**Kick-off memo: palletizing robot with fork gripper**

A group of feed and cement bagging plants stacks its bags by hand and can no longer find the people. It will run the robots itself, two shifts a day for ten years, and pays for every repair. What a crash damages must be cheap and changeable on site.

We need 120 a year. Build cost, without the control cabinet, should stay under EUR 48,000. We are a special-machine builder. Tooling has to pay for itself over 120 machines a year, and two fitters build each one.

**The work**
- Payload 110 kg, gripper included, at 2.4 m from the robot's axis.
- Bags to 50 kg, 600 x 400 mm, 100 to 200 mm thick.
- Bags arrive on 60 mm rollers at 100 mm pitch. The side frame lies 40 mm below the roller tops.
- Pallets stand on the floor, centred 1.6 m from the axis. Bags go down as far out as 2.0 m, on stacks up to 1.7 m high with the pallet.
- The same machine sets out the empty pallets: 1,200 x 1,000 mm, 25 kg, with fork openings in both long sides. This happens once a stack and may be slow.
- A quarter turn with full load at full reach takes 1.5 s at most.

**The site**
- Stands on 1.4 x 1.4 m of concrete floor.
- Whole machine at most 1,500 kg. The plants' trucks move it on forks 150 mm wide and 60 mm thick, 1,000 mm apart between centres.
- 400 V three-phase, 3.7 kW on average; air at 6 bar.
- Abrasive dust everywhere, 5 to 40 °C.
- Tool face to ISO 9409-1, 125 mm circle with M10 screws, for grippers the plants already own.

---

**What the stack asks of the arm**

Bags and pallets stay level all the time, so the tool needs three directions and a turn about the vertical. A six-axis arm would do it, but its two extra wrist drives cost money and hang at the far end, where 1 kg costs the elbow drive 9.81 × 1.025 = 10 N m. I choose four axes and let rods keep the flange level.

The lower arm is 945 mm long, the upper arm 1,025 mm. The shoulder stands 260 mm in front of the waist axis, and the tool axis 220 mm in front of the wrist. I keep the angle between the arms within 20° and 160°. At 160° they span 1,940 mm, so the reach is 260 + 1,940 + 220 = 2,420 mm.

Height is harder. At 2.0 m out, with the upper arm at its limit of 20° upward, the flange is 1,605 mm above the robot's underside. The fork's tines end 590 mm below the flange, which leaves a stack of only 1.0 m. Longer arms would cure that but load three of the four drives. A pedestal that lifts the underside to 922 mm costs only steel tube and plate, and raises the tines to 1.94 m. For a pallet on the floor at 1.6 m, the lower arm leans 67° forward and the upper arm points 76° down, both within range.

The pedestal has four legs of 120 x 6 mm square tube and eight rails of 100 x 5 mm, welded. Four seat pads on the top plate are faced and bored in one set-up after welding, since welding distorts the plate. A hard stop at full stretch could lift a loose machine, so its feet have holes for sixteen anchors.

**Driving the elbow from the shoulder**

A motor at the elbow would ride on the lower arm. Instead the shoulder's and the elbow's drives sit on the turning frame, one outside each cheek. The left one turns the lower arm. The right one turns a 380 mm crank, whose push rod pulls an equal lever on the upper arm's tail. Two more rods and a triangular rocker on the elbow axis carry the frame's attitude to the wrist.

The linkage also leads the upper arm's moment past the shoulder drive. I estimate 2,460 N m to hold at the shoulder and 1,570 N m at the elbow with 110 kg. A 26 N m motor through 161:1 at 80 % gives 3,350 N m, and the reducer is rated at 3,724 N m. The 32 N m brake holds 5,150 N m through the same ratio. I use the same motor at the waist too, so the plants keep one spare for three axes.

The push rod is worst with the arms at 160°, where it pulls at only 20° to the crank: 1,570 / (0.38 × sin 20°) = 12 kN to hold, and 64 kN at the drive's peak of 8,300 N m. Its roller bearings take 116 kN static.

At the waist, 110 kg at 2.4 m is 634 kg m², and I put the whole stretched arm at about 1,200. The peak of 6,400 N m then gives 5.3 rad/s². With a top speed of 145°/s, a quarter turn takes 0.62 + 0.47 = 1.1 s. The waist reducer is hollow, so the cables can rise through it.

**Castings, and where aluminium pays**

Base, turning frame, arms, crank, push rod and motor adapters are sand castings in ductile iron. Weldments would need jigs, stress relief and long hours for two fitters; metal dies of this size would never pay back over 120 sets a year. Sand asks for draft, generous radii, cores that can be held and cleaned out, and raised faces with stock for milling. The levelling rods, rocker and wrist housing are sand cast in A356 aluminium, because they carry less and mostly ride on the arm.

Polyurethane dampers end the shoulder's and elbow's travel. At the waist a 40 mm pin of 42CrMo4 hangs from the frame, 272 mm from the axis. The drive's peak puts 23.5 kN on it, 129 mm below its root: 480 MPa. In a full-speed crash it bends, and a fitter cuts it off and drops in a new one from above. Whether the castings survive isn't shown: the frame's nose and the base's stop lug still have to be worked out for the force that bends the pin.

**One gripper for bags and pallets**

A separate pallet gripper with a tool changer would cost a change at every stack. I hang four hooks on the fork gripper instead. With a 25 kg pallet it stays far below 110 kg; with a 50 kg bag the gripper itself may weigh only 60 kg. So its frame is slotted aluminium extrusion and laser-cut aluminium plate, which also needs no tooling.

Seven tines at 100 mm pitch pass between the rollers. Each is 15 mm thick in a 40 mm gap and less than 24 mm deep in front of the bend, so it passes above the side frame. Two air presses at 145 N each hold the bag down. Bag and presses put about 112 N on a tine, and about 31 MPa beside its lower screw hole, 327 mm behind the load. To let go, an air cylinder draws the fork back 480 mm while a stripper plate holds the bag. At 6 bar its 40 mm bore pushes 750 N; friction of 0.5 under 780 N needs 390 N.

The hooks hang in pairs on two shafts, with 1,026 mm clear between them for the 1,000 mm pallet. The left pair stands on its cylinder's end stop and locates the pallet. The right pair clamps it with 480 N × 103 / 602 = 82 N. For bags both pairs fold up by 80°, to 350 mm above the tines.

**Cables, dust and service**

The harness runs up an 80 mm bore in the waist and stands loose for 0.52 m. At ±165° that is 320° a metre, for cables made for 360°. It then runs inside both arms. The boards sit in a gasketed bay in the base, parted by a cast wall from the drained well under the cable tube. Motors have shaft seals and screened glands.

The frame goes onto the base with its reducer. Crank and lower arm are set between the cheeks, and both reducers are pushed in from outside. Then come motors, push rod and upper arm, the wrist built on a bench, the rocker and rods, and the harness. The gripper's adapter goes onto the flange first and its frame follows, both built on a bench. It unplugs at the wrist with one cable and one hose.

**Check against the memo**

- **Reach and payload:** 2,420 mm, met. Holding torques are within the drives' ratings by estimate; the full-load cycle is to be tested.
- **50 kg bag:** the gripper is estimated at 60 kg, which leaves no margin. The first one must be weighed, and its plates cut lighter if it is over.
- **Rollers and bag sizes:** met; the raised pads leave almost 300 mm above the tines for bags of up to 200 mm.
- **Stack:** 1.94 m at 2.0 m out against 1.7 m, met.
- **Quarter turn:** 1.1 s by estimate for the drive, to be tested, but too fast for a bag. It pushes sideways with 50 × 5.3 × 2.4 = 636 N and, at top speed, outward with 50 × 2.53² × 2.4 = 768 N, while friction of 0.5 on tines and pads holds 0.5 × (780 + 290) = 535 N. With a bag the controller therefore keeps the waist to 1.6 rad/s and 3.1 rad/s². The turn then takes 0.98 + 0.52 = 1.5 s, but both pushes together still make 50 × 2.4 × √(3.1² + 1.6⁴) = 482 N; that needs a friction of 0.45, to be tested on the plants' own bags. Nothing is left for settling; if the turn runs over or a bag slips, the presses must push harder than at their present 3 bar.
- **Pallets:** size met, holding without air missed, the hooks' grip to be tested. The hooks have no latch; check valves trap the cylinders' air. I estimate 5 J to free a toe, and a 25 kg pallet at 0.5 m/s brings 3 J, so pallets must travel that slowly. A leak or a burst hose could still drop one, so before release the right pair needs a lock that holds without air, with its mass saved elsewhere in the gripper. The model doesn't have this lock: with the hooks open, only 2 mm are free between the cylinder's nose and the nut on its rod, too little for a rod lock. Its place, holding force and release still have to be worked out.
- **Floor:** 1.16 m over the feet and 1.23 m over the fork pockets' plates, against 1.4 m, met.
- **Mass:** 1,363 kg against 1,500 kg, partly estimated; to be weighed.
- **Truck forks:** pockets 200 x 120 mm inside, 994 mm apart, met. A quarter of the weight, 3.3 kN at 167 mm, puts about 90 MPa in their 20 mm plates, beside the outer screw hole. With the whole weight on two pockets it would be 180 MPa, under the steel's yield of 225 MPa.
- **Tool face:** six M10 threads on a 125 mm circle, met.
- **Supply:** 400 V and 6 bar met; the 3.7 kW average is to be tested.
- **Dust and ten years' life:** to be tested, the waist cables first. The life of reducers and bearings must also be calculated from the full-load cycle.
- **5 to 40 °C:** open; the drives' heating has to be measured at 40 °C.
- **Cost:** not costed; castings, bought parts and fitters' hours must be priced against the EUR 48,000 before release. Sand castings, the pedestal, shared motors and the laser-cut gripper serve it.

One more weak spot: the thick lug on the side of the lower arm may hide a shrinkage void. I want the first castings cut open there.

design.py (build123d, millimetres) builds the pieces and their assembly, and ends with product, the parts list, where each made piece names the folder of its shop programs. Its other words: bodies: what moves as one, the first standing still; joins: how the copies of a body hold; joints: a tree, each at 0 in the pose drawn; stops: copies that meet at the end of a range; loops: pins that close a linkage; couples: gears, screws, belts and cables; order: each copy with the way it comes from, and how far; show: about six seconds of the product at work; stands: false if it is held, hung or bolted down; mounted: what a wall, door or bench holds; carries: the load of its use; yearly: how many are made in a year; spec: the ratings, loads, sizes and flows of such a product; drives: what moves each axis; tools: tool points with their payload; harnesses: wires and cables with their ends, holds and runs, cut to length. Part 1 of 6:

FILE: design.py
"""Four-axis palletizing robot, 110 kg at 2.4 m, on a welded pedestal, with a fork gripper and pallet hooks."""
import math
from bisect import bisect
from collections import namedtuple
from functools import cache

from build123d import *


# ---------------------------------------------------------------- axes and pose
SHOULDER_OUT, SHOULDER_UP = 260, 742.5
LOWER_ARM, UPPER_ARM, CRANK = 945, 1025, 380
TOOL_OUT, TOOL_DOWN = 220, 251.5
REAR_LEVER, REAR_LEVER_ANGLE = 370, 160
FRONT_LEVER, FRONT_LEVER_ANGLE = 300, 45
A1, A2, A3, A4 = 42.35, 19.5, 24, 94


def polar(r, angle, about=(0, 0)):
    return about[0] + r * math.cos(math.radians(angle)), about[1] + r * math.sin(math.radians(angle))


def circle(r, count, first=0, about=(0, 0)):
    return [polar(r, first + 360 * k / count, about) for k in range(count)]


def corners(x, y, about=(0, 0)):
    return [(about[0] + i * x, about[1] + j * y) for i, j in ((1, 1), (-1, 1), (-1, -1), (1, -1))]


CENTRE = [(0, 0)]
SIDES = (1, -1)
SHOULDER_AT = (SHOULDER_OUT, SHOULDER_UP)
REAR_PIN, FRONT_PIN = polar(REAR_LEVER, REAR_LEVER_ANGLE), polar(FRONT_LEVER, FRONT_LEVER_ANGLE)
LUG_AT = polar(REAR_LEVER, REAR_LEVER_ANGLE, SHOULDER_AT)
PITCH = {3: 0.5, 4: 0.7, 5: 0.8, 6: 1, 8: 1.25, 10: 1.5, 12: 1.75, 16: 2, 20: 2.5, 24: 3}
FINE = 1.5  # pitch of pins, lock nuts and glands
K5, N7, SLIP = 0.01, -0.03, 0.04  # on the diameter: a journal and a seat that grip their bearing rings, and the play of H7/g6
CLEAR = {3: 3.4, 4: 4.5, 5: 5.5, 6: 6.6, 8: 9, 10: 11, 12: 13.5, 16: 17.5, 24: 26}
SINK = {6: 13.5, 12: 27}

# ---------------------------------------------------------------- pedestal
LEG, LEG_WALL, LEG_R, LEG_AT = 120, 6, 12, 390
RAIL, RAIL_WALL, RAIL_R, LOW_RAIL_Z = 100, 5, 10, 210
PLATE, PLATE_CORNER, TOP, TOP_Z = 15, 14, 930, 905
LEG_LENGTH, RAIL_LENGTH = TOP_Z - 2 * PLATE, 2 * LEG_AT - LEG
FOOT, FOOT_AT, ANCHOR_D, ANCHOR_AT = 290, 436, 22, 118
GUSSET_T, GUSSET = 12, [(30, 0), (108, 0), (108, 90, 30), (40, 282, 24), (0, 282), (0, 30)]
PAD_D, PAD_T, SEAT_T = 150, 20, 17
FLOOR_Z = TOP_Z + SEAT_T  # the underside of the robot
BASE_BOLTS = corners(262, 290)  # M24
SLEEVES_AT, SLEEVE_D, SLEEVE_SEAT = BASE_BOLTS[::2], 35, 10  # two guide sleeves locate the base
POCKET_W, POCKET_H, POCKET_WALL, POCKET_R, POCKET_L = 220, 140, 10, 22, 110
POCKET_X, POCKET_Y, POCKET_SCREWS_Y = 350, 497, (275, 330)

# ---------------------------------------------------------------- bought drives
Reducer = namedtuple("Reducer", "body flange flange_from flange_to length carrier race width hollow case_r case_n case_m out_r out_m nose dowel dowel_at")
WAIST_RV = Reducer(185, 220, 43, 71, 105, 150, 172, 20, 62, 203, 16, 12, 125, 16, 8, 12, polar(125, 150))
SHOULDER_RV = Reducer(135, 165, 75, 100, 105, 105, 125, 20, 23, 150, 16, 12, 82, 16, 8, 12, polar(82, 30))
WRIST_RV = Reducer(72, 95, 22, 42, 62, 52, 65, 11, 14, 84, 12, 8, 30, 10, 5, 8, polar(42, 90))
DIAMOND_LAND, DIAMOND_FLANK, SHANK_GRIP = 2, 30, 0.02  # a diamond pin's lands, the angle of the flats beside them, and its p6 shank's interference
Motor = namedtuple("Motor", "side chamfer flange length spigot bolt_r bolt_m shaft shaft_length key cover centre_m centre_depth cable")
BIG = Motor(176, 36, 18, 200, 130, 100, 12, 32, 79, 10, 52, 12, 28, 11)
SMALL = Motor(130, 24, 12, 120, 110, 72.5, 8, 19, 40, 6, 52, 6, 16, 9.5)
SHAFT_SHOULDER = 10  # in front of a motor's flange
MOTOR_SEAL_W, MOTOR_SEAL_Z = 7, -1  # a lip seal in each motor's spigot keeps the gear oil from its windings and its dry brake
COVER_WALL, COVER_NOSE, COVER_GRIP, LID_T, GLAND_Z = 5, 44, 40, 3, 28
MOTOR_GLANDS, RESOLVER_CABLE = ((14, 20), (-15, 16)), 6.1  # x and thread, for power and resolver
MOTOR_SOCKETS, SOCKET_Z = {"power": (10, 13.4, 13.6), "brake": (25, 7.6, 7.6), "resolver": (-14, 10.6, 7.6)}, 36  # x, width and height, under the lid
GASKET_T, GASKET_FITTED, FOAM_T, FOAM_FITTED = 1.5, 1.2, 6, 4
Damper = namedtuple("Damper", "name length width height screws joules")
DAMPER, ARM_DAMPER, DAMPER_PLATE = Damper("Damper", 70, 48, 30, (-22, 22), 260), Damper("Arm damper", 110, 50, 50, (-40, 40), 750), 5
CORD, GROOVE_DEPTH, GROOVE_W = 3, 2.3, 4  # O-rings are squeezed by 23 % and fill 77 % of their groove
MODULE, PINION_TEETH, WHEEL_TEETH, TOOTH_FACE, BACKLASH = 3, 27, 93, 26, 0.15
RATIOS = {"waist": 36, "shoulder": 161, "tool": 51}

# ---------------------------------------------------------------- base: x forward, z up
BASE_RIM, BASE_FOOT, BASE_TOP, BASE_NECK, BASE_REAR, BASE_WALL = 11, 40, 182, 237, -590, 14
HUB_PILOT = 6
STOP_R, STOP_D, STOP_LUG_X, STOP_LUG_W, STOP_LUG_TOP = 272, 40, -266, 36, BASE_NECK + HUB_PILOT
STOP_DAMPER_Z = STOP_LUG_TOP - 20
CARRIER_TURN, DRAIN_X, DRAIN_Z = -30, 204, 216
PLUG_SEAT, SPOT_FACE = 26, 2  # width and depth of the machined seat under a plug's sealing ring
TUBE_D, TUBE_BORE, TUBE_LENGTH, TUBE_SCREWS = 90, 80, 258, circle(57, 3, 60)
TUBE_SEAT, BRUSH_OPEN = 198, 60
PANEL_Z, PANEL_T, PANEL_SIZE, PANEL_WINDOW = 96, 3, (314, 160, 12), (262, 108, 14)
PANEL_SCREWS = corners(145, 68, (0, PANEL_Z)) + corners(48, 68, (0, PANEL_Z))
BAY_RIM, BAY_LAND, TRAY_T = 9, 17, 4  # the sealed bay of the electrics
BULKHEAD_X, BULKHEAD_T, TRANSIT_AT, TRANSIT_D = -310, 16, (-21, 62), 70  # a wall parts it from the well under the cable tube
WELL_DRAINS, WELL_DRAIN_D = [(-280, 0), (0, 0), (150, 0)], 12
TRAY_SCREWS = [(x, s * y) for x, y in ((-575.5, 55), (-560, 167.5), (-440, 167.5), (BULKHEAD_X, 65), (BULKHEAD_X, 186.5), (-205, 186.5), (-100, 186.5), *(polar(186.5, a) for a in (90, 54, 18))) for s in SIDES]
HATCH_AT, HATCH_Z, HATCH_SIZE, HATCH_WINDOW = (-448, 0), BASE_TOP + 4, (252, 280, 16), (204, 232, 24)
HATCH_SCREWS = corners(112, 126, HATCH_AT) + [(HATCH_AT[0] + s * x, s * y) for x, y in ((114, 0), (0, 128)) for s in SIDES]
EARTH_AT, EARTH_Z = (-534, -100), 140

# ---------------------------------------------------------------- links: x forward or along, y up, z to the robot's right
SKIRT_R, SKIRT_Y, DECK_Y = 240, BASE_NECK + WAIST_RV.flange_to, 445
CHEEK_IN, CHEEK_OUT, LIFTING_EYE = 149, 205, (412, 872)
HUB_R, HUB_FACE = 135, CHEEK_OUT - SHOULDER_RV.flange_from
ADAPTER_Z, ADAPTER_FLANGE, ADAPTER_DRUM, ADAPTER_H = HUB_FACE + SHOULDER_RV.flange_to, 22, 75, 110
WAIST_MOTOR_ANGLE = 123
WAIST_MOTOR_AT = polar(MODULE * (PINION_TEETH + WHEEL_TEETH) / 2, WAIST_MOTOR_ANGLE)
GEAR_Y, NOSE_Y, STOP_BLOCK_Y, STOP_HEAD, STOP_SCREW_AT = 362, 352, 465, 6, (STOP_R + 33, 0)
WASHER_T, POCKET_FLOOR = 10, 347  # under the waist's pinion
GEAR_BEARING, CENTRE_BEARING = (110, 140, 16, 402), (105, 130, 13, 88)  # ball bearings 61822 and 61821 at both ends of the centre gear, and their places
# An arm damper is met half a degree beyond each end of the shoulder's and the elbow's range. It takes the 650 J of 110 kg at full speed in 21 mm, while the brake holds the weight.
SHOULDER_RANGE, ELBOW_RANGE, OVERRUN = (-40, 85), (-20, 120), 6.5  # the crank turns on by that much
SHOULDER_STOPS, ELBOW_STOPS = ((low - 0.5, high + 0.5) for low, high in (SHOULDER_RANGE, ELBOW_RANGE))
FRONT_DAMPER, CRANK_DAMPER = (405, 584, -120), (82, 531, 116)  # their seats on the frame
REAR_DAMPER, SIDE_LUG_Z, NOSE_DAMPER = (193, -30, -120), 144, (-5, 193, 119)  # on the lower arm's lug and on the crank's nose
BACK_DAMPERS = [(326, 47, -5), (596, 47, -5)]  # small ones on the lower arm's back, for 20 and 160 degrees between the arms
SYNC_D, SYNC_LOWER, SYNC_CRANK, SYNC_TOOL = 8, (160, -71), (-175, 0), 110  # with an axis at zero, a gauge pin passes through reamed holes in both its links
FRAME_BRACKETS = [(271, -122), (271, 122)]
RISERS_AT, RISER_HOLES, RISER_TIE = [(72, 62), (100, -6)], [(32, -13), (32, 13)], (60, 222)  # two brackets hold the harness in an arch, high over the waist
RISER_SCREWS = [(x - s * v, y + s * u) for (x, y), s in zip(RISERS_AT, SIDES) for u, v in RISER_HOLES]
CHEEK_PAD = [(72, 868), (102, 872)]
OIL_PLUG_AT, VENT_AT = (0, -107), (0, 107)
GUARD_T, GUARD_SCREWS = 3, [(88, 462), (88, 572)]
Pivot = namedtuple("Pivot", "thread thread_length spigot spigot_length collar hub ear_in seat ear_out seal bore outer width nut nut_width")
ELBOW = Pivot(30, 33, 45, 19, 60, 88, 92, 108, 146, 72, 50, 80, 20, 70, 11)  # taper rollers 32010, nut KM10
WRIST = Pivot(24, 27, 30, 12, 42, 64, 68, 84, 124, 52, 35, 62, 18, 52, 8)  # taper rollers 32007, nut KM7
EYE = Pivot(24, 27, 30, 10, 40, 0, 3, 11, 49, 52, 30, 62, 23.8, 45, 7)  # ball bearing 3206, nut KM6
ROCKER_IN, ROCKER_OUT, ROCKER_HUB = 219, 259, (150, 262)
ROCKER_WAIST, ROCKER_FLAT = 51, 31  # the bore between its bearings, and the flat that clears the upper rod when the elbow overruns
ROCKER_BEARINGS, ROCKER_BORE, ROCKER_WIDTH = (152, 222), 40, 18  # ball bearings 6208, nut KM8
EYE_R, EYE_HALF = 45, (EYE.ear_out - EYE.ear_in) / 2
PUSH_BEARING = (40, 68, 38)  # sealed double-row roller bearing NNF 5008, 116 kN static; the rod carries 12 kN at full reach, and 64 at the drive's peak
PUSH_EYE_R, PUSH_SEAT, SNAP_RING_T = 50, 28, 2
SNAP_RINGS = ((PUSH_BEARING[2] - PUSH_SEAT) / 2 - SNAP_RING_T, (PUSH_BEARING[2] + PUSH_SEAT) / 2)
FORKED = Pivot(30, 26, 40, 12, 50, 0, 3, 7, 76, 0, *PUSH_BEARING, 0, 0)  # its pins are held in both ears of a fork
TAIL_FACE, CRANK_EAR = 19, -17
CRANK_FACE, TAIL_EAR = TAIL_FACE + 2 * (FORKED.ear_in + EYE_HALF), TAIL_FACE + FORKED.ear_out
CAP_T, CAP_DEPTH, CIRCLIP_T = 5, 6, 2
PRESS = 0.09  # on the diameter
HUB_BEARING = (150, 190, 20, 70)  # ball bearing 61830 C4 and its place
HUB_FLOAT, CASE_PLAY = 1.5, 0.4  # its outer ring slides; it centres the right reducer, whose case has play until its screws are tightened last
MAIN_BUNDLE, BUNDLE, CLAMP_STEM, CLAMP_GRIP = 32, 18, 17, 36  # the harness's clamps are screwed on from outside
CLAMP_EAR = BUNDLE / 2 + 10  # a hole in the arm's right wall lies in line with each ear screw
LOWER_CLAMPS, LOWER_CLAMP_Z = [(272, -10), (400, -10)], -46
UPPER_CLAMPS, UPPER_CLAMP_Z = [(262, 118), (754, 60)], -32
LOWER_KEYHOLES, UPPER_TAPS = ([(x, y + s * CLAMP_EAR) for x, y in clamps for s in SIDES] for clamps in (LOWER_CLAMPS, UPPER_CLAMPS))
WRIST_CLAMPS, WRIST_CLAMP_Z, LEVER_Z = [(76, -96)], -56, (108, 144)
MOTOR4_Y, DRUM_Y = -118, -180
FLANGE_D, FLANGE_T, FLANGE_PILOT = 160, 29.5, 80  # ISO 9409-1-125-6-M10
FLANGE_SCREWS, FLANGE_DOWEL = circle(62.5, 6, 30), [(62.5, 0)]
FLANGE_DOWEL_DEPTH = 10.5  # blind holes in the flange and the adapter plate keep the pin captive

# Rows of the sculpted links: x along, y from and to, half the width, radius of the edges, and what the right side is wider by.
LOWER_ROWS = [(0, -116, 104, 86, 16), (110, -131, 70, 88, 18), (230, -133, 48, 90, 20), (400, -131, 44, 95, 20), (560, -123, 44, 110, 20),
              (700, -106, 50, 126, 20), (820, -84, 56, 132, 18), (945, -58, 58, 131, 16)]
UPPER_ROWS = [(-380, -38, 40, 17, 8, 72), (-300, -30, 62, 28, 12, 60), (-200, -28, 122, 52, 18, 32), (-100, -40, 174, 69, 22, 10), (0, -52, 195, 76, 24, 0), (110, -6, 194, 77, 24, 0),
              (260, 30, 182, 77, 24, 0), (450, 36, 156, 76, 22, 0), (720, 14, 114, 72, 20, 0), (920, -16, 74, 65, 18, 0), (1025, -38, 42, 60, 16, 0)]
UPPER_WINDOWS = [((122, 118), 180, 40, -3), ((668, 71), 124, 40, -8), ((900, 33), 104, 32, -11)]  # middle, length, height, slant
FORK_ROOT_R, ELBOW_SLOT, WRIST_SLOT = 70, 70, 48  # the lower arm's fork and the upper arm's cable slots end in rounds, against fatigue
UPPER_PADS, ELBOW_PADS = [(318, 120), (314, 82), (822, 64), (816, 32)], [(100, 158), (0, 100), (-45, 98)]
PUSH_ROWS = [(0, -34, 36, 19, 8), (130, -12, 38, 19, 8), (300, -3, 47, 20, 8), (645, -3, 47, 20, 8), (815, -12, 38, 19, 8), (945, -34, 36, 19, 8)]
LOW_ROD_ROWS = [(0, -34, 34, 18, 9), (90, -3, 51, 17, 9), (220, 29, 75, 16, 9), (725, 29, 75, 16, 9), (855, -3, 51, 17, 9), (945, -34, 34, 18, 9)]
TOP_ROD_ROWS = [(0, -38, 38, 19, 9), (130, -8, 38, 18, 9), (400, -7, 38, 18, 9), (625, -7, 38, 18, 9), (895, -8, 38, 18, 9), (1025, -38, 38, 19, 9)]

# ---------------------------------------------------------------- gripper: x along the beams, z up from the tool flange
BAR = 30  # slotted extrusion, 30 series with 8 mm slots
SLOT = [(4.1, 0), (4.1, 2.2), (8.25, 2.2), (8.25, 4.6), (3.8, 9)]  # half its width at each depth
DISC_T, ADAPTER_T, ADAPTER_X = 20, 15, 150
BEAM_L, BEAM_Y, BEAM_TOP = 1150, 330, -120
BEAM_LOW, ADAPTER_LOW = BEAM_TOP - 2 * BAR, -DISC_T - ADAPTER_T
CHEEK_H, CHEEK_SCREWS, CHEEK_TOE, CHEEK_WINDOWS = ADAPTER_LOW - BEAM_TOP, (-132, 0, 132), 170, (-100, -40, 40, 100)
CROSS_L, CROSS_X = 2 * BEAM_Y - BAR, 245
HOOK_X, HOOK_T, HOOK_SHAFT, HOOK_BUSH, PILLOW_H, PILLOW_BOLTS = 528, 15, 20, 47, 33, 38
HOOK_Y = {"Hook": 372, "Datum": 392}  # the two pairs pass each other as they fold
HOOK_SHAFT_L = {kind: 2 * (y + HOOK_T + 11) for kind, y in HOOK_Y.items()}
HOOK_Z, SET_SCREW_Z = BEAM_TOP + PILLOW_H, 12.5
HOOK_OUTLINE = [(-20, 0), (14, -412), (-15, -602, 4), (-62, -604, 2), (-62, -622, 2), (12, -624, 4), (58, -412), (22, 0)]
HOOK_SLOTS = [((13, -145), 140), ((27.5, -313), 124)]
HOOK_HOLES = [((33, -427), 26), ((25, -470), 22), ((18, -513), 18), ((10, -557), 15)]
LEVER_T, LEVER_PIN, RAM_Y, RAM_PIVOT, RAM_BODY = 12, (-33, 103), -200, (168, 16), 232
# The left hooks hang upright on their cylinder's end stop, and are the pallet's datum. The right ones open, then clamp the pallet against them with 82 N.
# Check valves trap their air, which takes 5 J before a toe lets go: a pallet is carried at 0.5 m/s, and brings 3 J to the hardest stop.
# For bags both pairs fold by 80 degrees and lie beside the beams, 350 mm over the tines.
RAM_OPEN, RAM_FOLDED = -28, 132
RAM_STROKE = RAM_FOLDED - RAM_OPEN
BRACKET_SCREWS, RAM_PLATE, RAM_PLATE_X = (92, 114), (2 * (RAM_PIVOT[1] + DISC_T), 72, 10), 136
RAM_PLATE_SCREWS, RAM_FOOT_SCREWS, RAM_FOOT_T = [(-8, 0), (8, 0)], corners(20, 24), 3
POST_X, POST_L = -232, 340
STRIPPER_T, STRIPPER_Z, STRIPPER_SCREWS = 8, (-518, -367), (-488, -397)
HEAD_X, HEAD_T, HEAD_Z, LOW_BAR_Z = -350, 12, (-280, -180), -440  # x of the face that carries the tines
TINE_T, TINES_Y, TINE_W, TINE_SCREWS = 15, range(-300, 301, 100), 26, (-260, LOW_BAR_Z)
TINE_OUTLINE, TINE_EDGE = [(0, -236, 3), (0, -568, 6), (20, -590, 6), (540, -584, 2.5), (540, -578, 2.5), (TINE_W, -566, 42), (TINE_W, -236, 3)], 2
UPRIGHT_Y, UPRIGHT_Z, UPRIGHT_SCREWS = 275, (-462, -184), (-198, -246, -268, LOW_BAR_Z)
BRACE_T, BRACE_ENDS = 5, ((222, -222), (50, LOW_BAR_Z))
GUIDE_D, GUIDE_L, GUIDE_Y, GUIDE_Z, GUIDE_BLOCKS = 20, 730, 245, -196, (-208, -126)
GUIDE_PAD, GUIDE_PAD_X = (140, 60, 25), -167
BEARERS_X = [GUIDE_PAD_X + s * (GUIDE_PAD[0] - BAR) / 2 for s in SIDES]  # the pads hang on a bearer at each end, so that the bag's moment twists neither
SOCKET_L, SOCKET_W, SOCKET_SCREWS = 50, 30, (-236, -266)
FORK_Z, FORK_FRONT, FORK_BODY, FORK_STROKE, FORK_SIDE, FORK_BOLTS = -222, -240, 585, 480, 54, corners(19, 19)  # ISO 15552, bore 40
TRUNNION_X, TRUNNION_W, LUG_T, LUG_SCREWS = 55, 84, 12, (100, 136)
PRESS_AT, PRESS_BODY, PRESS_STROKE, PRESS_PLATE = [(-15, s * 130) for s in SIDES], 212.5, 250, (-263.5, -253.5)  # the pads come down to 50 over the tines
PRESS_SIZE, PRESS_TOP, PRESS_BLOCK = (93, 42), PRESS_STROKE + 37.5 - PRESS_BODY, (80, 15, 30)
PRESS_WINDOW = (110, PRESS_SIZE[1] + 2, 12)  # in the adapter plate, which bends most here: its corners are large, against fatigue
BOX, BOX_AT, BOX_T = (144, 200, 71.5), (CROSS_X, -205), 3
BOX_POSTS, BOX_SCREWS = corners(64, 92), [(-15, -20), (15, 80)]
BOX_GLANDS = [(-27, 32, 32), (28, 26, 16)]  # x, height, thread
VALVES_Y, REGULATOR_AT = 90, (CROSS_X - 15, -62)

# ---------------------------------------------------------------- features
UP = Plane((0, 0, 0), (1, 0, 0), (0, 1, 0))  # a link's plan view: forward, left, up
FACES = {"X": Plane.YZ, "Y": UP, "Z": Plane.XY}
CUT = Mode.SUBTRACT

# A machined feature: the side it is cut from, the level of its mouth, its places, kind (drill, tap, ream, bore, sink, groove, tooling), diameter and depth.
Cut = namedtuple("Cut", "side level at kind d depth pitch", defaults=[None])


def outline(points, plane=Plane.XY, bevel=False):
    """A face from corners (x, y) or (x, y, radius); with bevel, chamfers take the place of the radii."""
    spots, ends, edges = [Vector(*p[:2]) for p in points], [], []
    for k, p in enumerate(points):
        here = spots[k]
        a, b = (spots[k - 1] - here).normalized(), (spots[(k + 1) % len(spots)] - here).normalized()
        r, half = p[2] if len(p) > 2 else 0, math.radians(a.get_angle(b)) / 2
        back = r / math.tan(half)
        ends.append((here + a * back, here + (a + b).normalized() * (r / math.sin(half) - r) if r else None, here + b * back))
    for k, (start, middle, end) in enumerate(ends):
        if middle is not None:
            edges.append(Edge.make_line(start, end) if bevel else Edge.make_three_point_arc(start, middle, end))
        if (ends[(k + 1) % len(ends)][0] - end).length > 1e-4:
            edges.append(Edge.make_line(end, ends[(k + 1) % len(ends)][0]))
    return plane * Face(Wire(edges))


def oblong(length, width, r=0, about=(0, 0), slant=0):
    return [(*polar(math.hypot(x, y), math.degrees(math.atan2(y, x)) + slant, about), r) for x, y in corners(length / 2, width / 2)]


def octagon(side, chamfer, r=0):
    a, b = side / 2, side / 2 - chamfer
    return [(x, y, r) for x, y in ((a, -b), (a, b), (b, a), (-b, a), (-a, b), (-a, -b), (-b, -a), (b, -a))]


def both_sides(half):
    return half + [(p[0], -p[1], *p[2:]) for p in reversed(half)]


def prism(points, z0, z1, plane=Plane.XY, mode=Mode.ADD):
    extrude(outline(points, plane.offset(z0)), abs(z1 - z0), dir=plane.z_dir * math.copysign(1, z1 - z0), mode=mode)


def block(x0, x1, y0, y1, z0, z1, r=0, mode=Mode.ADD):
    prism(oblong(abs(x1 - x0), abs(y1 - y0), r, ((x0 + x1) / 2, (y0 + y1) / 2)), z0, z1, mode=mode)


def rounds(d, z0, z1, at=CENTRE, plane=Plane.XY, mode=Mode.ADD):
    add([plane * Pos(*p, min(z0, z1)) * Solid.make_cylinder(d / 2, abs(z1 - z0)) for p in at], mode=mode)


def spun(profile):
    return Solid.revolve(outline(profile, Plane.XZ, bevel=True), 360, Axis.Z)


def spin(profile, at=CENTRE, plane=Plane.XY, mode=Mode.ADD):
    """Revolves corners (radius, height) or (radius, height, chamfer) about the plane's normal, at each place."""
    add([plane * Pos(*p) * spun(profile) for p in at], mode=mode)


def ring(bore, outside, z0, z1, mode=Mode.ADD):
    spin([(bore / 2, z0), (outside / 2, z0), (outside / 2, z1), (bore / 2, z1)], mode=mode)


def boss(r, z0, z1, at=CENTRE, parting=0, edge=3, plane=Plane.XY):
    """A cast boss, widest at the parting, with 1.5 degrees of draft."""
    wide = min(max(parting, z0), z1)
    lean = lambda z: r - abs(z - wide) * math.tan(math.radians(1.5))
    spin([(0, z0), (lean(z0), z0, edge), *[(r, wide)] * (z0 < wide < z1), (lean(z1), z1, edge), (0, z1)], at, plane)


def drafted(points, z0, z1, plane=Plane.XY, draft=1.5, edge=0):
    """A cast web that narrows from z0 to z1, where its edge is rounded."""
    area = sum(a[0] * b[1] - a[1] * b[0] for a, b in zip(points, points[1:] + points[:1]))
    with BuildPart() as web:
        extrude(outline(points if area > 0 else points[::-1]), abs(z1 - z0), taper=draft)
        if edge:
            fillet(web.faces().sort_by(Axis.Z)[-1].edges(), edge)
        if z1 < z0:
            mirror(about=Plane.XY, mode=Mode.REPLACE)
    return plane.offset(z0) * web.part.solid()


def hole_profile(cut):
    r, deep = cut.d / 2, cut.depth
    if cut.kind == "tap":  # the drill goes three pitches past the thread
        pitch = cut.pitch or PITCH[cut.d]
        core, drilled = r - pitch / 2, deep + 3 * pitch
        return [(0, 0), (r, 0), (r, deep), (core, deep), (core, drilled), (0, drilled + core * math.tan(math.radians(20)))]
    if cut.kind in ("bore", "ream"):  # H7, with a lead-in
        lead = 0.8 if cut.kind == "bore" else 0.4
        return [(0, 0), (r + lead, 0), (r, lead), (r, deep), (0, deep)]
    return [(0, 0), (r, 0), (r, deep), (0, deep + 0.6 * r * (cut.kind == "drill"))]


def tooling(axis, at, *walls):
    """Holes through walls (from, to), by which a casting is screwed to the machine's table"""
    return [Cut(("+" if start > end else "-") + axis, start, at, "tooling", 7, abs(end - start)) for start, end in walls]


def oil_ports(*ports):
    """Threads for flush plugs, each with its passage into a gear case, from (side, level, place, depth)"""
    return [cut for side, level, at, depth in ports for cut in (Cut(side, level, [at], "tap", 10, 13, 1), Cut(side, level, [at], "drill", 6, depth))]


def machine(cuts):
    holes = []
    for cut in cuts:
        hole = spun([(r, cut.level + (z if cut.side[0] == "-" else -z)) for r, z in hole_profile(cut)])
        holes += [FACES[cut.side[1]] * Pos(*p) * hole for p in cut.at]
    if holes:
        add(holes, mode=CUT)


def section(x, y0, y1, left, right, r, draft):
    """A link's outline across X, with round edges; its halves lean in from the parting at z = 0."""
    a, b = (z * math.tan(math.radians(draft)) for z in (right, left))
    return outline([(y1, 0), (y1 - a, right, r), (y0 + a, right, r), (y0, 0), (y0 + b, -left, r), (y1 - b, -left, r)], Plane.YZ.offset(x)).outer_wire()


def even(rows):
    """Rows at even steps, on curves that pass through the given ones and never overshoot them."""
    rates = [[(v - u) / (b[0] - a[0]) for u, v in zip(a, b)] for a, b in zip(rows, rows[1:])]
    slopes = [rates[0], *([2 * p * q / (p + q) if p * q > 0 else 0 for p, q in zip(a, b)] for a, b in zip(rates, rates[1:])), rates[-1]]
    out, count = [], len(rows) + 5
    for i in range(count + 1):
        x = rows[0][0] + (rows[-1][0] - rows[0][0]) * i / count
        k = min(bisect([r[0] for r in rows], x), len(rows) - 1) - 1
        h = rows[k + 1][0] - rows[k][0]
        t = (x - rows[k][0]) / h
        out.append([(1 + 2 * t) * (1 - t) ** 2 * a + t * (1 - t) ** 2 * h * p + t * t * (3 - 2 * t) * b + t * t * (t - 1) * h * q
                    for a, b, p, q in zip(rows[k], rows[k + 1], slopes[k], slopes[k + 1])])
    return out


def sculpted(rows, wall=0, draft=2):
    """A smooth solid along X through the rows; with a wall, the room inside it."""
    return Solid.make_loft([section(x, y0 + wall, y1 - wall, half - wall, half + sum(wider) - wall, r - wall / 2, draft) for x, y0, y1, half, r, *wider in even(rows)])


# ---------------------------------------------------------------- pedestal
def box_tube(w, h, wall, r, length):
    with BuildPart() as p:
        prism(oblong(w, h, r), 0, length)
        prism(oblong(w - 2 * wall, h - 2 * wall, r - wall), 0, length, mode=CUT)
    return p.part


LEG_CUTS = [Cut(side, -LEG / 2, at, "drill", 10, LEG_WALL + 1)  # vents into the rails
            for side, at in (("-X", [(0, z) for z in (LOW_RAIL_Z - PLATE, LEG_LENGTH - RAIL / 2)]), ("-Y", [(0, -z) for z in (LOW_RAIL_Z - PLATE, LEG_LENGTH - RAIL / 2)]))]


def make_leg():
    with BuildPart() as p:
        add(box_tube(LEG, LEG, LEG_WALL, LEG_R, LEG_LENGTH))
        machine(LEG_CUTS)
    return p.part


def make_rail():
    return box_tube(RAIL, RAIL, RAIL_WALL, RAIL_R, RAIL_LENGTH)


def make_foot():
    with BuildPart() as p:
        prism(octagon(FOOT, PLATE_CORNER), 0, PLATE)
        rounds(ANCHOR_D, 0, PLATE, corners(ANCHOR_AT, ANCHOR_AT), mode=CUT)
        rounds(16, 0, PLATE, [(LEG_AT - FOOT_AT,) * 2], mode=CUT)  # drains the leg
    return p.part


def make_gusset():
    with BuildPart() as p:
        prism(GUSSET, 0, GUSSET_T)
    return p.part


TOP_PLATE_CUTS = [Cut("+Z", PLATE, BASE_BOLTS, "drill", 28, PLATE + 1)]


def make_top_plate():
    with BuildPart() as p:
        prism(octagon(TOP, PLATE_CORNER), 0, PLATE)
        machine(TOP_PLATE_CUTS)
    return p.part


SEAT_PAD_CUTS = [Cut("+Z", SEAT_T, CENTRE, "bore", SLEEVE_D, SLEEVE_SEAT)]


def make_seat_pad():  # the four are faced and bored in one set-up, after welding
    with BuildPart() as p:
        ring(CLEAR[24], PAD_D, 0, SEAT_T)
        machine(SEAT_PAD_CUTS)
    return p.part


def bush(bore, outside, length, chamfer=0.5):
    a, b, c = bore / 2, outside / 2, chamfer
    return [(a + c, 0), (b - c, 0), (b, c), (b, length - c), (b - c, length), (a + c, length), (a, length - c), (a, c)]


GUIDE_SLEEVE = bush(25, SLEEVE_D - SLIP, 2 * SLEEVE_SEAT - 0.5, 1)


def make_guide_sleeve():
    return turned(GUIDE_SLEEVE)


def make_fork_pocket():
    return box_tube(POCKET_W, POCKET_H, POCKET_WALL, POCKET_R, POCKET_L)


def make_pocket_plate():
    with BuildPart() as p:
        block(-POCKET_L / 2, POCKET_L / 2, POCKET_SCREWS_Y[0] - 27, POCKET_Y + POCKET_W / 2 + 8, 0, PAD_T, 5)
        rounds(CLEAR[16], 0, PAD_T, [(0, y) for y in POCKET_SCREWS_Y], mode=CUT)
    return p.part


# ---------------------------------------------------------------- base
def base_plan(inset=0):
    i = inset
    return both_sides([(275 - i, 56 + i, 12 + i), (380 - i, 66 + i, 50 - i), (335 - i, 228 - i, 50 - i), (222 - i, 236 - i, 22 + i), (200 - i, 360 - i, 50 - i), (-200 + i, 360 - i, 50 - i),
                       (-222 + i, 236 - i, 22 + i), (-335 + i / 2, 228 - i, 50 - i), (-375 + i / 2, 176 - i, 20 + i), (BASE_REAR - 80, 176 - i, 40)])


def bay_plan(outset=0):
    o = outset
    return both_sides([(178 + o, 178 + o, 177 + o), (-335 - o / 7, 178 + o, 60 + o), (-400 - o / 7, 159 + o, 60 - o), (BASE_REAR + 23 - o, 159 + o, 4 + o)])


def bay_rooms():
    """The well under the cable tube, and the bay of the electrics behind the wall."""
    front, *rear = bay_plan()[:4]
    return [both_sides([front, (BULKHEAD_X + BULKHEAD_T / 2, front[1], 4)]), both_sides([(BULKHEAD_X - BULKHEAD_T / 2, front[1], 4), *rear])]


def output_screws(rv, turn=0):
    if rv == WRIST_RV:
        return circle(rv.out_r, 6)
    return [polar(rv.out_r, turn + post + a) for post in (90, 210, 330) for a in ((-19, 0, 19) if rv == SHOULDER_RV else (-24, -8, 8, 24))]


def case_screws(rv, about=(0, 0)):
    return circle(rv.case_r, rv.case_n, 180 / rv.case_n, about)


def dowel_cut(side, level, rv, turn=0):
    """The hole for the dowel that clocks a link on its reducer."""
    return Cut(side, level, [tuple(Vector(*rv.dowel_at).rotate(Axis.Z, turn))[:2]], "ream", rv.dowel, 1.25 * rv.dowel + 1)


def motor_screws(motor, about=(0, 0)):
    return circle(motor.bolt_r, 4, 45, about)


BASE_FACES = [("-Z", 0), ("-Z", BAY_RIM), ("-Z", TUBE_SEAT), ("+Z", BASE_FOOT), ("+Z", HATCH_Z), ("+Z", BASE_NECK + HUB_PILOT)]
BASE_DRAIN = [Cut("+X", DRAIN_X, [(0, DRAIN_Z)], "tap", 16, 16, FINE), Cut("+X", DRAIN_X, [(0, DRAIN_Z)], "drill", 12, DRAIN_X - 53),
              Cut("+Z", BASE_NECK, [(58, 0)], "drill", 8, BASE_NECK - DRAIN_Z)]  # from the lowest point of the waist's oil
BASE_CUTS = [Cut("+Z", BASE_NECK + HUB_PILOT, CENTRE, "bore", 2 * WAIST_RV.carrier, HUB_PILOT),
             Cut("+Z", BASE_NECK, CENTRE, "bore", TUBE_D, BASE_NECK - TUBE_SEAT + 1),
             Cut("+Z", BASE_NECK, output_screws(WAIST_RV, CARRIER_TURN), "drill", CLEAR[16], BASE_NECK - TUBE_SEAT + 1), dowel_cut("+Z", BASE_NECK, WAIST_RV, CARRIER_TURN),
             Cut("-Z", 0, BASE_BOLTS, "sink", CLEAR[24], BASE_FOOT + 1), Cut("-Z", 0, SLEEVES_AT, "bore", SLEEVE_D, SLEEVE_SEAT),
             Cut("+Z", BASE_FOOT, [p for y in POCKET_SCREWS_Y for p in corners(POCKET_X, y)], "tap", 16, BASE_FOOT + 4),
             Cut("-Z", TUBE_SEAT, CENTRE, "sink", TUBE_D + 2 * GROOVE_W, GROOVE_DEPTH),
             Cut("-Z", TUBE_SEAT, TUBE_SCREWS, "tap", 6, 14),
             Cut("-Z", BAY_RIM, TRAY_SCREWS, "tap", 6, 14), Cut("+Z", HATCH_Z, HATCH_SCREWS, "tap", 6, 11), Cut("+Z", EARTH_Z, [EARTH_AT], "tap", 6, 14),
             Cut("-X", BASE_REAR, PANEL_SCREWS, "tap", 6, 12), *BASE_DRAIN,
             Cut("+Y", STOP_LUG_W / 2, [(STOP_LUG_X + x, -STOP_DAMPER_Z) for x in DAMPER.screws], "tap", 6, STOP_LUG_W + 2),
             Cut("+Z", STOP_LUG_TOP, [(STOP_LUG_X, 0)], "ream", SYNC_D, 16),
             *tooling("Z", corners(372, 236), (BASE_FOOT, 0))]


@cache
def base_skin():
    with BuildPart() as p:
        add(drafted(base_plan(), BASE_RIM, BASE_TOP, draft=6, edge=12))
        block(BASE_REAR - 100, BASE_REAR + 6, -200, 200, 0, BASE_TOP + 1, mode=CUT)
        prism(oblong(*PANEL_SIZE, (0, PANEL_Z)), BASE_REAR, BASE_REAR + 12, Plane.YZ)
        prism(bay_plan(BAY_LAND - 1), BAY_RIM, BASE_RIM)
        add(drafted(oblong(HATCH_SIZE[0] + 2, HATCH_SIZE[1] + 2, 17, HATCH_AT), BASE_TOP - 4, HATCH_Z, draft=6))
        for x, y in corners(1, 1):  # feet, with a seat below and a pad above
            add(drafted([(x * u, y * v, 25) for u, v in ((150, 150), (330, 150), (402, 235), (402, 358), (150, 358))], BASE_RIM, BASE_FOOT - 3, draft=3, edge=4))
            add(drafted([(x * u, y * v, 16) for u, v in ((236, 262), (394, 256), (394, 350), (236, 350))], BASE_FOOT - 4, BASE_FOOT, draft=3))
        boss(58, 0, BASE_RIM + 2, BASE_BOLTS, BASE_RIM, 0)
        spin([(0, BASE_TOP - 5), (208, BASE_TOP - 5), (206, BASE_TOP + 1), (195, BASE_TOP + 10, 8), (193, BASE_NECK + HUB_PILOT), (0, BASE_NECK + HUB_PILOT)])
        rib = drafted(oblong(135, 20, 6, (250, 0)), BASE_TOP - 4, BASE_TOP + 11, draft=10, edge=2)
        add([Rot(0, 0, s * a) * rib for s in SIDES for a in (24, 34, 66, 82, 98, 114, 146, 160)])
        loft([outline(oblong(x - 190, width, 10, (95 + x / 2, 0)), Plane.XY.offset(z)) for x, width, z in ((385, 84, BASE_RIM), (262, 70, BASE_TOP + 6))])  # the front gusset
        prism([(-22, BASE_TOP), (22, BASE_TOP), (17, DRAIN_Z + 17, 15), (-17, DRAIN_Z + 17, 15)], 180, DRAIN_X + SPOT_FACE, Plane.YZ)
        block(STOP_LUG_X - 38, STOP_LUG_X + 38, -STOP_LUG_W / 2, STOP_LUG_W / 2, BASE_TOP - 4, STOP_LUG_TOP, 3)  # the waist's stop
        add(drafted(oblong(92, 70, 14, (STOP_LUG_X + 2, 0)), BASE_TOP - 4, BASE_TOP + 14, draft=12, edge=4))
    return p.part


@cache
def base_room():
    with BuildPart() as p:
        add(drafted(base_plan(BASE_WALL + 1), BASE_RIM - 20, BASE_TOP - 16, draft=6, edge=8))
        block(BASE_REAR - 100, -420, -200, 200, -50, BASE_TOP, mode=CUT)
        prism(bay_plan(BAY_LAND - 1), BAY_RIM - 3, BASE_TOP, mode=CUT)  # a wall closes the bay all round
        with BuildPart():
            for room in bay_rooms():
                prism(room, BASE_RIM - 20, BASE_TOP - 16)
            rounds(TRANSIT_D, BULKHEAD_X - BULKHEAD_T, BULKHEAD_X + BULKHEAD_T, [TRANSIT_AT], Plane.YZ)
            add(drafted(base_plan(BASE_WALL - 1), BASE_RIM - 30, BASE_TOP, draft=6), mode=Mode.INTERSECT)
        prism(oblong(*PANEL_WINDOW, (0, PANEL_Z)), BASE_REAR - 20, BASE_REAR + 30, Plane.YZ)
        prism(oblong(*HATCH_WINDOW, HATCH_AT), BASE_TOP - 30, HATCH_Z + 20)
        spin([(0, 150), (177, 150), (174, TUBE_SEAT + 4, 4), (152, TUBE_SEAT + 4), (150, TUBE_SEAT), (0, TUBE_SEAT)])
        block(EARTH_AT[0] - 12, EARTH_AT[0] + 12, -170, EARTH_AT[1] + 12, EARTH_Z - 22, EARTH_Z, 8, CUT)  # the earth screw's lug
    return p.part


def casting(skin, room, cuts):
    with BuildPart() as p:
        add(skin)
        if room:
            add(room, mode=CUT)
        machine(cuts)
    return p.part


def make_base():
    with BuildPart() as p:
        add(casting(base_skin(), base_room(), BASE_CUTS))
        block(DRAIN_X, DRAIN_X + 20, -PLUG_SEAT, PLUG_SEAT, DRAIN_Z - PLUG_SEAT / 2, BASE_NECK, mode=CUT)  # the drain plug's seat
    return p.part


def turned(profile, cuts=()):
    with BuildPart() as p:
        spin(profile)
        machine(cuts)
    return p.part


TUBE_R = TUBE_D / 2 - 0.05
CABLE_TUBE = [(TUBE_BORE / 2 + 2, 0), (65, 0), (65, 6), (TUBE_R, 6), (TUBE_R, TUBE_LENGTH - 3), (TUBE_R - 1, TUBE_LENGTH), (TUBE_BORE / 2 + 2, TUBE_LENGTH),
              (TUBE_BORE / 2, TUBE_LENGTH - 3), (TUBE_BORE / 2, 3)]
CABLE_TUBE_CUTS = [Cut("-Z", 0, TUBE_SCREWS, "drill", CLEAR[6], 7)]


def make_cable_tube():
    return turned(CABLE_TUBE, CABLE_TUBE_CUTS)


# ---------------------------------------------------------------- turning frame
FRAME_FACES = [("-Y", SKIRT_Y), ("+Y", DECK_Y), ("+Y", STOP_BLOCK_Y), ("+Z", CHEEK_OUT), ("+Z", ROCKER_OUT), ("-Z", -CHEEK_OUT)]


def on_frame(at, angle):
    """Where a point of a link lies on the frame, with the link turned about the shoulder."""
    return tuple(Vector(*SHOULDER_AT) + Vector(*at).rotate(Axis.Z, angle))[:2]


def on_link(at, angle):
    """Where a point of the frame lies on a link that is turned about the shoulder."""
    return tuple((Vector(*at) - Vector(*SHOULDER_AT)).rotate(Axis.Z, -angle))[:2]


def damper_taps(size, x, y, z, depth=14):
    return Cut("+Y", y, [(x + u, -z) for u in size.screws], "tap", 6, depth)


def pin_seat(side, level, at, pivot, depth):
    """The spigot bore and fine thread that take a pivot's pin."""
    bore = pivot.spigot_length + 1
    return [Cut(side, level, at, "bore", pivot.spigot, bore), Cut(side, level + (bore if side[0] == "-" else -bore), at, "tap", pivot.thread, depth - bore, FINE)]


FRAME_PORTS = oil_ports(("+Y", DECK_Y - 7, (-110, -90), 38), ("-Z", -SKIRT_R, (0, 345), 66))
FRAME_CUTS = [*FRAME_PORTS,
              Cut("-Y", SKIRT_Y, CENTRE, "bore", 2 * WAIST_RV.body, 30),
              Cut("-Y", SKIRT_Y, case_screws(WAIST_RV), "tap", 12, 26),
              Cut("-Y", GEAR_BEARING[3], CENTRE, "bore", GEAR_BEARING[1] + SLIP, GEAR_BEARING[2]),
              Cut("+Y", STOP_BLOCK_Y, [(STOP_R, 0)], "sink", STOP_D + 11, STOP_HEAD), Cut("+Y", STOP_BLOCK_Y - STOP_HEAD, [(STOP_R, 0)], "bore", STOP_D, STOP_BLOCK_Y - STOP_HEAD - NOSE_Y + 1),
              Cut("+Y", STOP_BLOCK_Y, [STOP_SCREW_AT], "tap", 8, 18),
              Cut("+Y", DECK_Y, CENTRE, "bore", 110, 12),
              Cut("+Y", DECK_Y, [WAIST_MOTOR_AT], "bore", BIG.spigot, 12),
              Cut("+Y", DECK_Y, motor_screws(BIG, WAIST_MOTOR_AT), "tap", 12, 26),
              *[cut for side, s in (("+Z", 1), ("-Z", -1)) for cut in (
                  Cut(side, s * CHEEK_OUT, [SHOULDER_AT], "bore", 2 * SHOULDER_RV.body + CASE_PLAY * (s > 0), CHEEK_OUT - CHEEK_IN + 1),
                  Cut(side, s * CHEEK_OUT, case_screws(SHOULDER_RV, SHOULDER_AT), "tap", 12, 26))],
              *pin_seat("+Z", ROCKER_OUT, [LUG_AT], EYE, 38),
              damper_taps(ARM_DAMPER, *CRANK_DAMPER), damper_taps(ARM_DAMPER, *FRONT_DAMPER),
              Cut("+Y", DECK_Y - 7, FRAME_BRACKETS + RISER_SCREWS, "tap", 6, 15), Cut("-Z", 9 - CHEEK_OUT, GUARD_SCREWS, "tap", 8, 16), Cut("+Z", CHEEK_OUT - 3, CHEEK_PAD, "tap", 8, 16),
              Cut("+Y", SKIRT_Y + 30, [(STOP_LUG_X, 0)], "ream", SYNC_D, 28),
              Cut("-Z", -CHEEK_OUT, [on_frame(SYNC_LOWER, 90)], "ream", SYNC_D, CHEEK_OUT - CHEEK_IN + 1), Cut("+Z", CHEEK_OUT, [on_frame(SYNC_CRANK, 0)], "ream", SYNC_D, CHEEK_OUT - CHEEK_IN + 1),
              *tooling("Y", [(x, s * 60) for x in (262, 320, 380) for s in SIDES], (DECK_Y - 7, 378)), *tooling("Z", [(110, 464), (95, 615), (325, 545), (340, 470), (130, 545), (385, 900)], (198, 140), (-198, -140))]
REST_R, CHEEK_REST = 15, [(140, 445)]  # the root of a lug that it lies on while its cheeks are bored
CHEEK_FRONT = [(400, 412), (412, 580, 30), (442, 625, 20), (446, 890, 30), (350, 934, 100)]
CHEEKS = {1: CHEEK_FRONT + [(200, 934, 400), (-140, 922, 44), (-135, 828, 44), (5, 735, 120), (38, 412)], -1: CHEEK_FRONT + [(72, 934, 40), (52, 810, 110), (72, 412)]}

@cache
def frame_skin():
    with BuildPart() as p:
        spin([(0, SKIRT_Y), (SKIRT_R, SKIRT_Y), (SKIRT_R, 368, 8), (222, 374, 5), (218, DECK_Y - 7, 10), (0, DECK_Y - 7)], plane=UP)
        spin([(0, 346), (64, 346, 8), (66, 402, 6), (118, 402, 8), (121, DECK_Y), (0, DECK_Y)], [WAIST_MOTOR_AT], UP)
        spin([(0, 430), (74, 430), (70, DECK_Y), (0, DECK_Y)], plane=UP)
        block(72, 400, 414, DECK_Y - 7, -156, 156)
        for s in SIDES:
            add(drafted(CHEEKS[s], s * (CHEEK_IN + 2), s * (CHEEK_OUT - 9), edge=8))
            boss(186, *sorted((s * CHEEK_IN, s * CHEEK_OUT)), [SHOULDER_AT], edge=5)
            add(drafted(oblong(222, 15, 6, (279, 429)), s * (CHEEK_OUT - 12), s * (CHEEK_OUT - 5), draft=12, edge=2))  # the bead along the cheek's foot
            add(drafted(oblong(24, 46, 4, (438, 668)), s * (CHEEK_IN + 4), s * (CHEEK_IN + 30), edge=2))
            add(drafted([(190, 420), (190, 392), (330, 392, 12), (365, 420)], 0, s * 125, edge=5))
            add(drafted([(190, 420), (190, NOSE_Y), (312, NOSE_Y, 14), (330, 420)], 0, s * 40, edge=4))  # the nose round the stop pin, and its rib
            add(drafted([(300, 420), (300, NOSE_Y + 3), (340, NOSE_Y + 3, 14), (398, 420)], 0, s * 16, edge=4))
        prism(oblong(100, 80, 10, (STOP_R + 12, 0)), 430, STOP_BLOCK_Y, UP)
        half, side, high = ARM_DAMPER.length / 2, ARM_DAMPER.width / 2, ARM_DAMPER.height
        x, y, z = FRONT_DAMPER  # the shoulder's forward stop; its ledge stands out of the cheek's edge
        prism([(368, 420), (400, 420), (407, y - 80, 40), (x + half, y - 18, 6), (x + half, y), (x - half, y), (x - half, y - 18, 6), (368, y - 50, 30)], z + side, -156)
        x, y, z = REAR_DAMPER  # its rear stop
        prism([(*on_frame((x + u, y + high + v), 90 - SHOULDER_STOPS[0]), 4) for u, v in ((3 - half, 0), (half, 0), (half, 16), (10, 44), (3 - half, 44))], z + side, -156)
        x, y, z = CRANK_DAMPER  # the elbow's upper stop
        prism([(y, 156), (y, z - side), (y - 24, z - side, 6), (y - 52, 156)], x - half, x + half, Plane.YZ)
        x, y, z = NOSE_DAMPER  # its lower stop
        inner, outer, lip = (on_frame((x + high + u, y + v), -ELBOW_STOPS[1]) for u, v in ((0, -half), (0, half - 2), (18, half - 2)))
        prism([(368, 420), (400, 420), (408, 535, 30), (*lip, 4), (*outer, 3), (*inner, 3), (352, 600, 20), (368, 550, 30)], z - side, 156)
        prism(oblong(56, 28, 13, (STOP_LUG_X + 14, 0)), SKIRT_Y + 4, SKIRT_Y + 30, UP)
        add(drafted(strap(*CHEEK_PAD, 24), CHEEK_OUT - 12, CHEEK_OUT - 3, draft=10))  # a pad for the user's cable holder
        boss(43, CHEEK_IN + 20, ROCKER_OUT, [LUG_AT])
        boss(REST_R, -CHEEK_OUT, -180, CHEEK_REST, edge=0)
    return p.part


@cache
def frame_room():
    with BuildPart() as p:
        spin([(0, SKIRT_Y - 20), (178, SKIRT_Y - 20), (174, GEAR_BEARING[3], 10), (64, GEAR_BEARING[3]), (63, 424, 3), (49, 424), (49, DECK_Y + 20), (0, DECK_Y + 20)], plane=UP)  # gear case
        spin([(0, POCKET_FLOOR), (48, POCKET_FLOOR, 5), (50, DECK_Y + 20), (0, DECK_Y + 20)], [WAIST_MOTOR_AT], UP)
        rounds(44, 120, 206, [LUG_AT])
        rounds(STOP_D - 8, NOSE_Y - 10, STOP_BLOCK_Y + 10, [(STOP_R, 0)], UP)
        prism(oblong(30, 100, 14, (385, 0)), 140, 200, Plane.YZ)
        for s in SIDES:
            prism(oblong(155, 64, 30, (243, 493)), s * 120, s * 225)  # cable window
            rounds(32, s * 120, s * 225, [LIFTING_EYE])
            prism(oblong(112, 11, 5, (262, 406)), s * 118, s * 140)  # a recess in the side of the nose
    return p.part


def make_frame():
    return casting(frame_skin(), frame_room(), FRAME_CUTS)


def stud(thread, length):
    """The threaded end of a pin, from its tip up to the shoulder at z = 0, with a relief."""
    r, deep = thread / 2, 1.2
    return [(0, -length), (r - deep, -length), (r, deep - length), (r, -3), (r - deep, -3), (r - deep, 0)]


# Dropped into the nose from above. It bears the drive's peak torque at 480 MPa; in a crash at full speed it bends, and is changed.
STOP_PIN_L = STOP_BLOCK_Y - NOSE_Y + 140
STOP_PIN = [(0, -STOP_PIN_L), (14, -STOP_PIN_L), (17, 4 - STOP_PIN_L), ((STOP_D - PRESS) / 2, 80 - STOP_PIN_L), ((STOP_D - PRESS) / 2, -STOP_HEAD), (25, -STOP_HEAD), (25, -0.5), (24.5, 0), (0, 0)]


def make_stop_pin():
    return turned(STOP_PIN)


def make_cable_guard():
    return flat([(0, 445, 8), (116, 445, 8), (116, 585, 8), (0, 585, 8)], GUARD_T, [(CLEAR[8], GUARD_SCREWS)], [oblong(36, 36, 8, (30, 475))])


MOTOR_ADAPTER_FACES = [("-Z", 0), ("+Z", ADAPTER_H)]
MOTOR_ADAPTER_PORTS = [Cut("+Z", ADAPTER_DRUM, [VENT_AT], "tap", 10, 13, 1)]
ADAPTER_SEATS = Cut("+Z", ADAPTER_FLANGE, case_screws(SHOULDER_RV), "sink", 20, 8)
OIL_PLUG_SEAT = Cut("+Z", ADAPTER_DRUM, [OIL_PLUG_AT], "sink", PLUG_SEAT, SPOT_FACE)
MOTOR_ADAPTER_CUTS = [*MOTOR_ADAPTER_PORTS, ADAPTER_SEATS, Cut("-Z", 0, ADAPTER_SEATS.at, "drill", CLEAR[12], ADAPTER_FLANGE + 1),
                      Cut("-Z", 0, CENTRE, "bore", 2 * SHOULDER_RV.race - 10, 4),
                      Cut("+Z", ADAPTER_H, CENTRE, "bore", BIG.spigot, 32),
                      Cut("+Z", ADAPTER_H, motor_screws(BIG), "tap", 12, 26),
                      OIL_PLUG_SEAT, Cut("+Z", ADAPTER_DRUM - SPOT_FACE, [OIL_PLUG_AT], "tap", 12, 14),
                      *tooling("Z", [OIL_PLUG_AT, VENT_AT], (ADAPTER_DRUM, 44))]


def motor_adapter_skin():
    with BuildPart() as p:
        spin([(0, 0), (165, 0), (164, ADAPTER_FLANGE, 3), (131, ADAPTER_FLANGE, 6), (125, ADAPTER_DRUM, 4), (0, ADAPTER_DRUM)])
        add(drafted(octagon(BIG.side + 3, 14, 8), ADAPTER_DRUM - 5, ADAPTER_H))
    return p.part


def motor_adapter_room():
    return turned([(0, -10), (113, -10), (111, 50, 4), (58, 59), (56, 64), (57, ADAPTER_H + 10), (0, ADAPTER_H + 10)])


# Iron, since the reducer's 16 case screws bear on it. They are of class 12.9, tightened to 60 kN: 540 MPa under a head, and friction for 21,000 N m.
def make_motor_adapter():
    return casting(motor_adapter_skin(), motor_adapter_room(), MOTOR_ADAPTER_CUTS)


def cover_screws(motor):
    return circle((motor.side - motor.chamfer) / math.sqrt(2) - 18, 4, 45)


def lid_screws(motor):
    return [(x + math.copysign(11, x), y - math.copysign(11, y)) for x, y in cover_screws(motor)]


def cover_glands(motor, nose):
    return [Cut("-Z", 0, [(x, 2 - (motor.side + COVER_NOSE) / 2)], "tap", d, 13, FINE) if nose else Cut("-Y", -motor.side / 2 - 3, [(x, -GLAND_Z)], "tap", d, 13, FINE) for x, d in MOTOR_GLANDS]


def cover_cuts(motor, nose):
    return [Cut("-Z", 0, cover_screws(motor), "drill", CLEAR[5], motor.cover + 1), Cut("+Z", motor.cover, cover_screws(motor), "sink", 9, motor.cover - COVER_GRIP),
            Cut("+Z", motor.cover, lid_screws(motor), "tap", 5, 14), *cover_glands(motor, nose)]


def cover_window(motor):
    return octagon(motor.side - 2 * COVER_WALL, motor.chamfer + 27, 6)


@cache
def cover_skin(motor, nose):
    """The box round a motor's resolver and plugs; a nose turns its glands toward the flange."""
    with BuildPart() as p:
        add(drafted(octagon(motor.side + 3, motor.chamfer + 1, 13), 0, motor.cover))
        if nose:
            add(drafted(oblong(76, 2 * COVER_NOSE, 12, (0, -motor.side / 2)), 0, motor.cover - 1, edge=6))
        else:
            prism([(-32, 0), (32, 0), (30, -46, 12), (-30, -46, 12)], -motor.side / 2 - 3, -motor.side / 2 + 4, UP)
    return p.part


@cache
def cover_room(motor, nose):
    with BuildPart() as p:
        prism(cover_window(motor), -8, motor.cover + 8)
        if nose:
            add(drafted(oblong(54, 2 * COVER_NOSE - 2 * COVER_WALL, 6, (0, -motor.side / 2)), 9, motor.cover - COVER_WALL, edge=3))
        else:
            block(-27, 27, COVER_WALL - motor.side / 2 + 0.5, 0, 9, motor.cover - COVER_WALL, 2)
    return p.part


def motor_cover(motor, nose):
    return casting(cover_skin(motor, nose), cover_room(motor, nose), cover_cuts(motor, nose))


def make_shoulder_motor_cover():
    return motor_cover(BIG, False)


def make_waist_motor_cover():
    return motor_cover(BIG, True)


def make_wrist_motor_cover():
    return motor_cover(SMALL, True)


def motor_lid(motor):
    return flat(octagon(motor.side, motor.chamfer, 12), LID_T, [(CLEAR[5], lid_screws(motor))])


def make_large_motor_lid():
    return motor_lid(BIG)


def make_small_motor_lid():
    return motor_lid(SMALL)


def cover_gasket(motor):
    return flat(octagon(motor.side, motor.chamfer, 12), GASKET_T, [(CLEAR[5], cover_screws(motor) + lid_screws(motor))], [cover_window(motor)])


def make_large_cover_gasket():
    return cover_gasket(BIG)


def make_small_cover_gasket():
    return cover_gasket(SMALL)


def toothed(teeth, plane):
    """An involute spur wheel, 20 degrees, with a tooth on +x."""
    pitch = MODULE * teeth / 2
    base, root, tip = pitch * math.cos(math.radians(20)), pitch - 1.25 * MODULE, pitch + MODULE
    involute = lambda r: math.tan(a := math.acos(min(base / r, 1))) - a
    half = lambda r: math.degrees((math.pi * MODULE / 2 - BACKLASH) / (2 * pitch) + involute(pitch) - involute(r))
    radii, edges = [root + (tip - root) * k / 5 for k in range(6)], []
    for a in (360 * k / teeth for k in range(teeth)):
        rise, fall = ([Vector(*polar(r, a + s * half(r))) for r in radii] for s in (-1, 1))
        edges += [Edge.make_spline(rise), Edge.make_three_point_arc(rise[-1], polar(tip, a), fall[-1]), Edge.make_spline(fall[::-1]),
                  Edge.make_three_point_arc(fall[0], polar(root, a + 180 / teeth), polar(root, a + 360 / teeth - half(root)))]
    return plane * Face(Wire(edges))
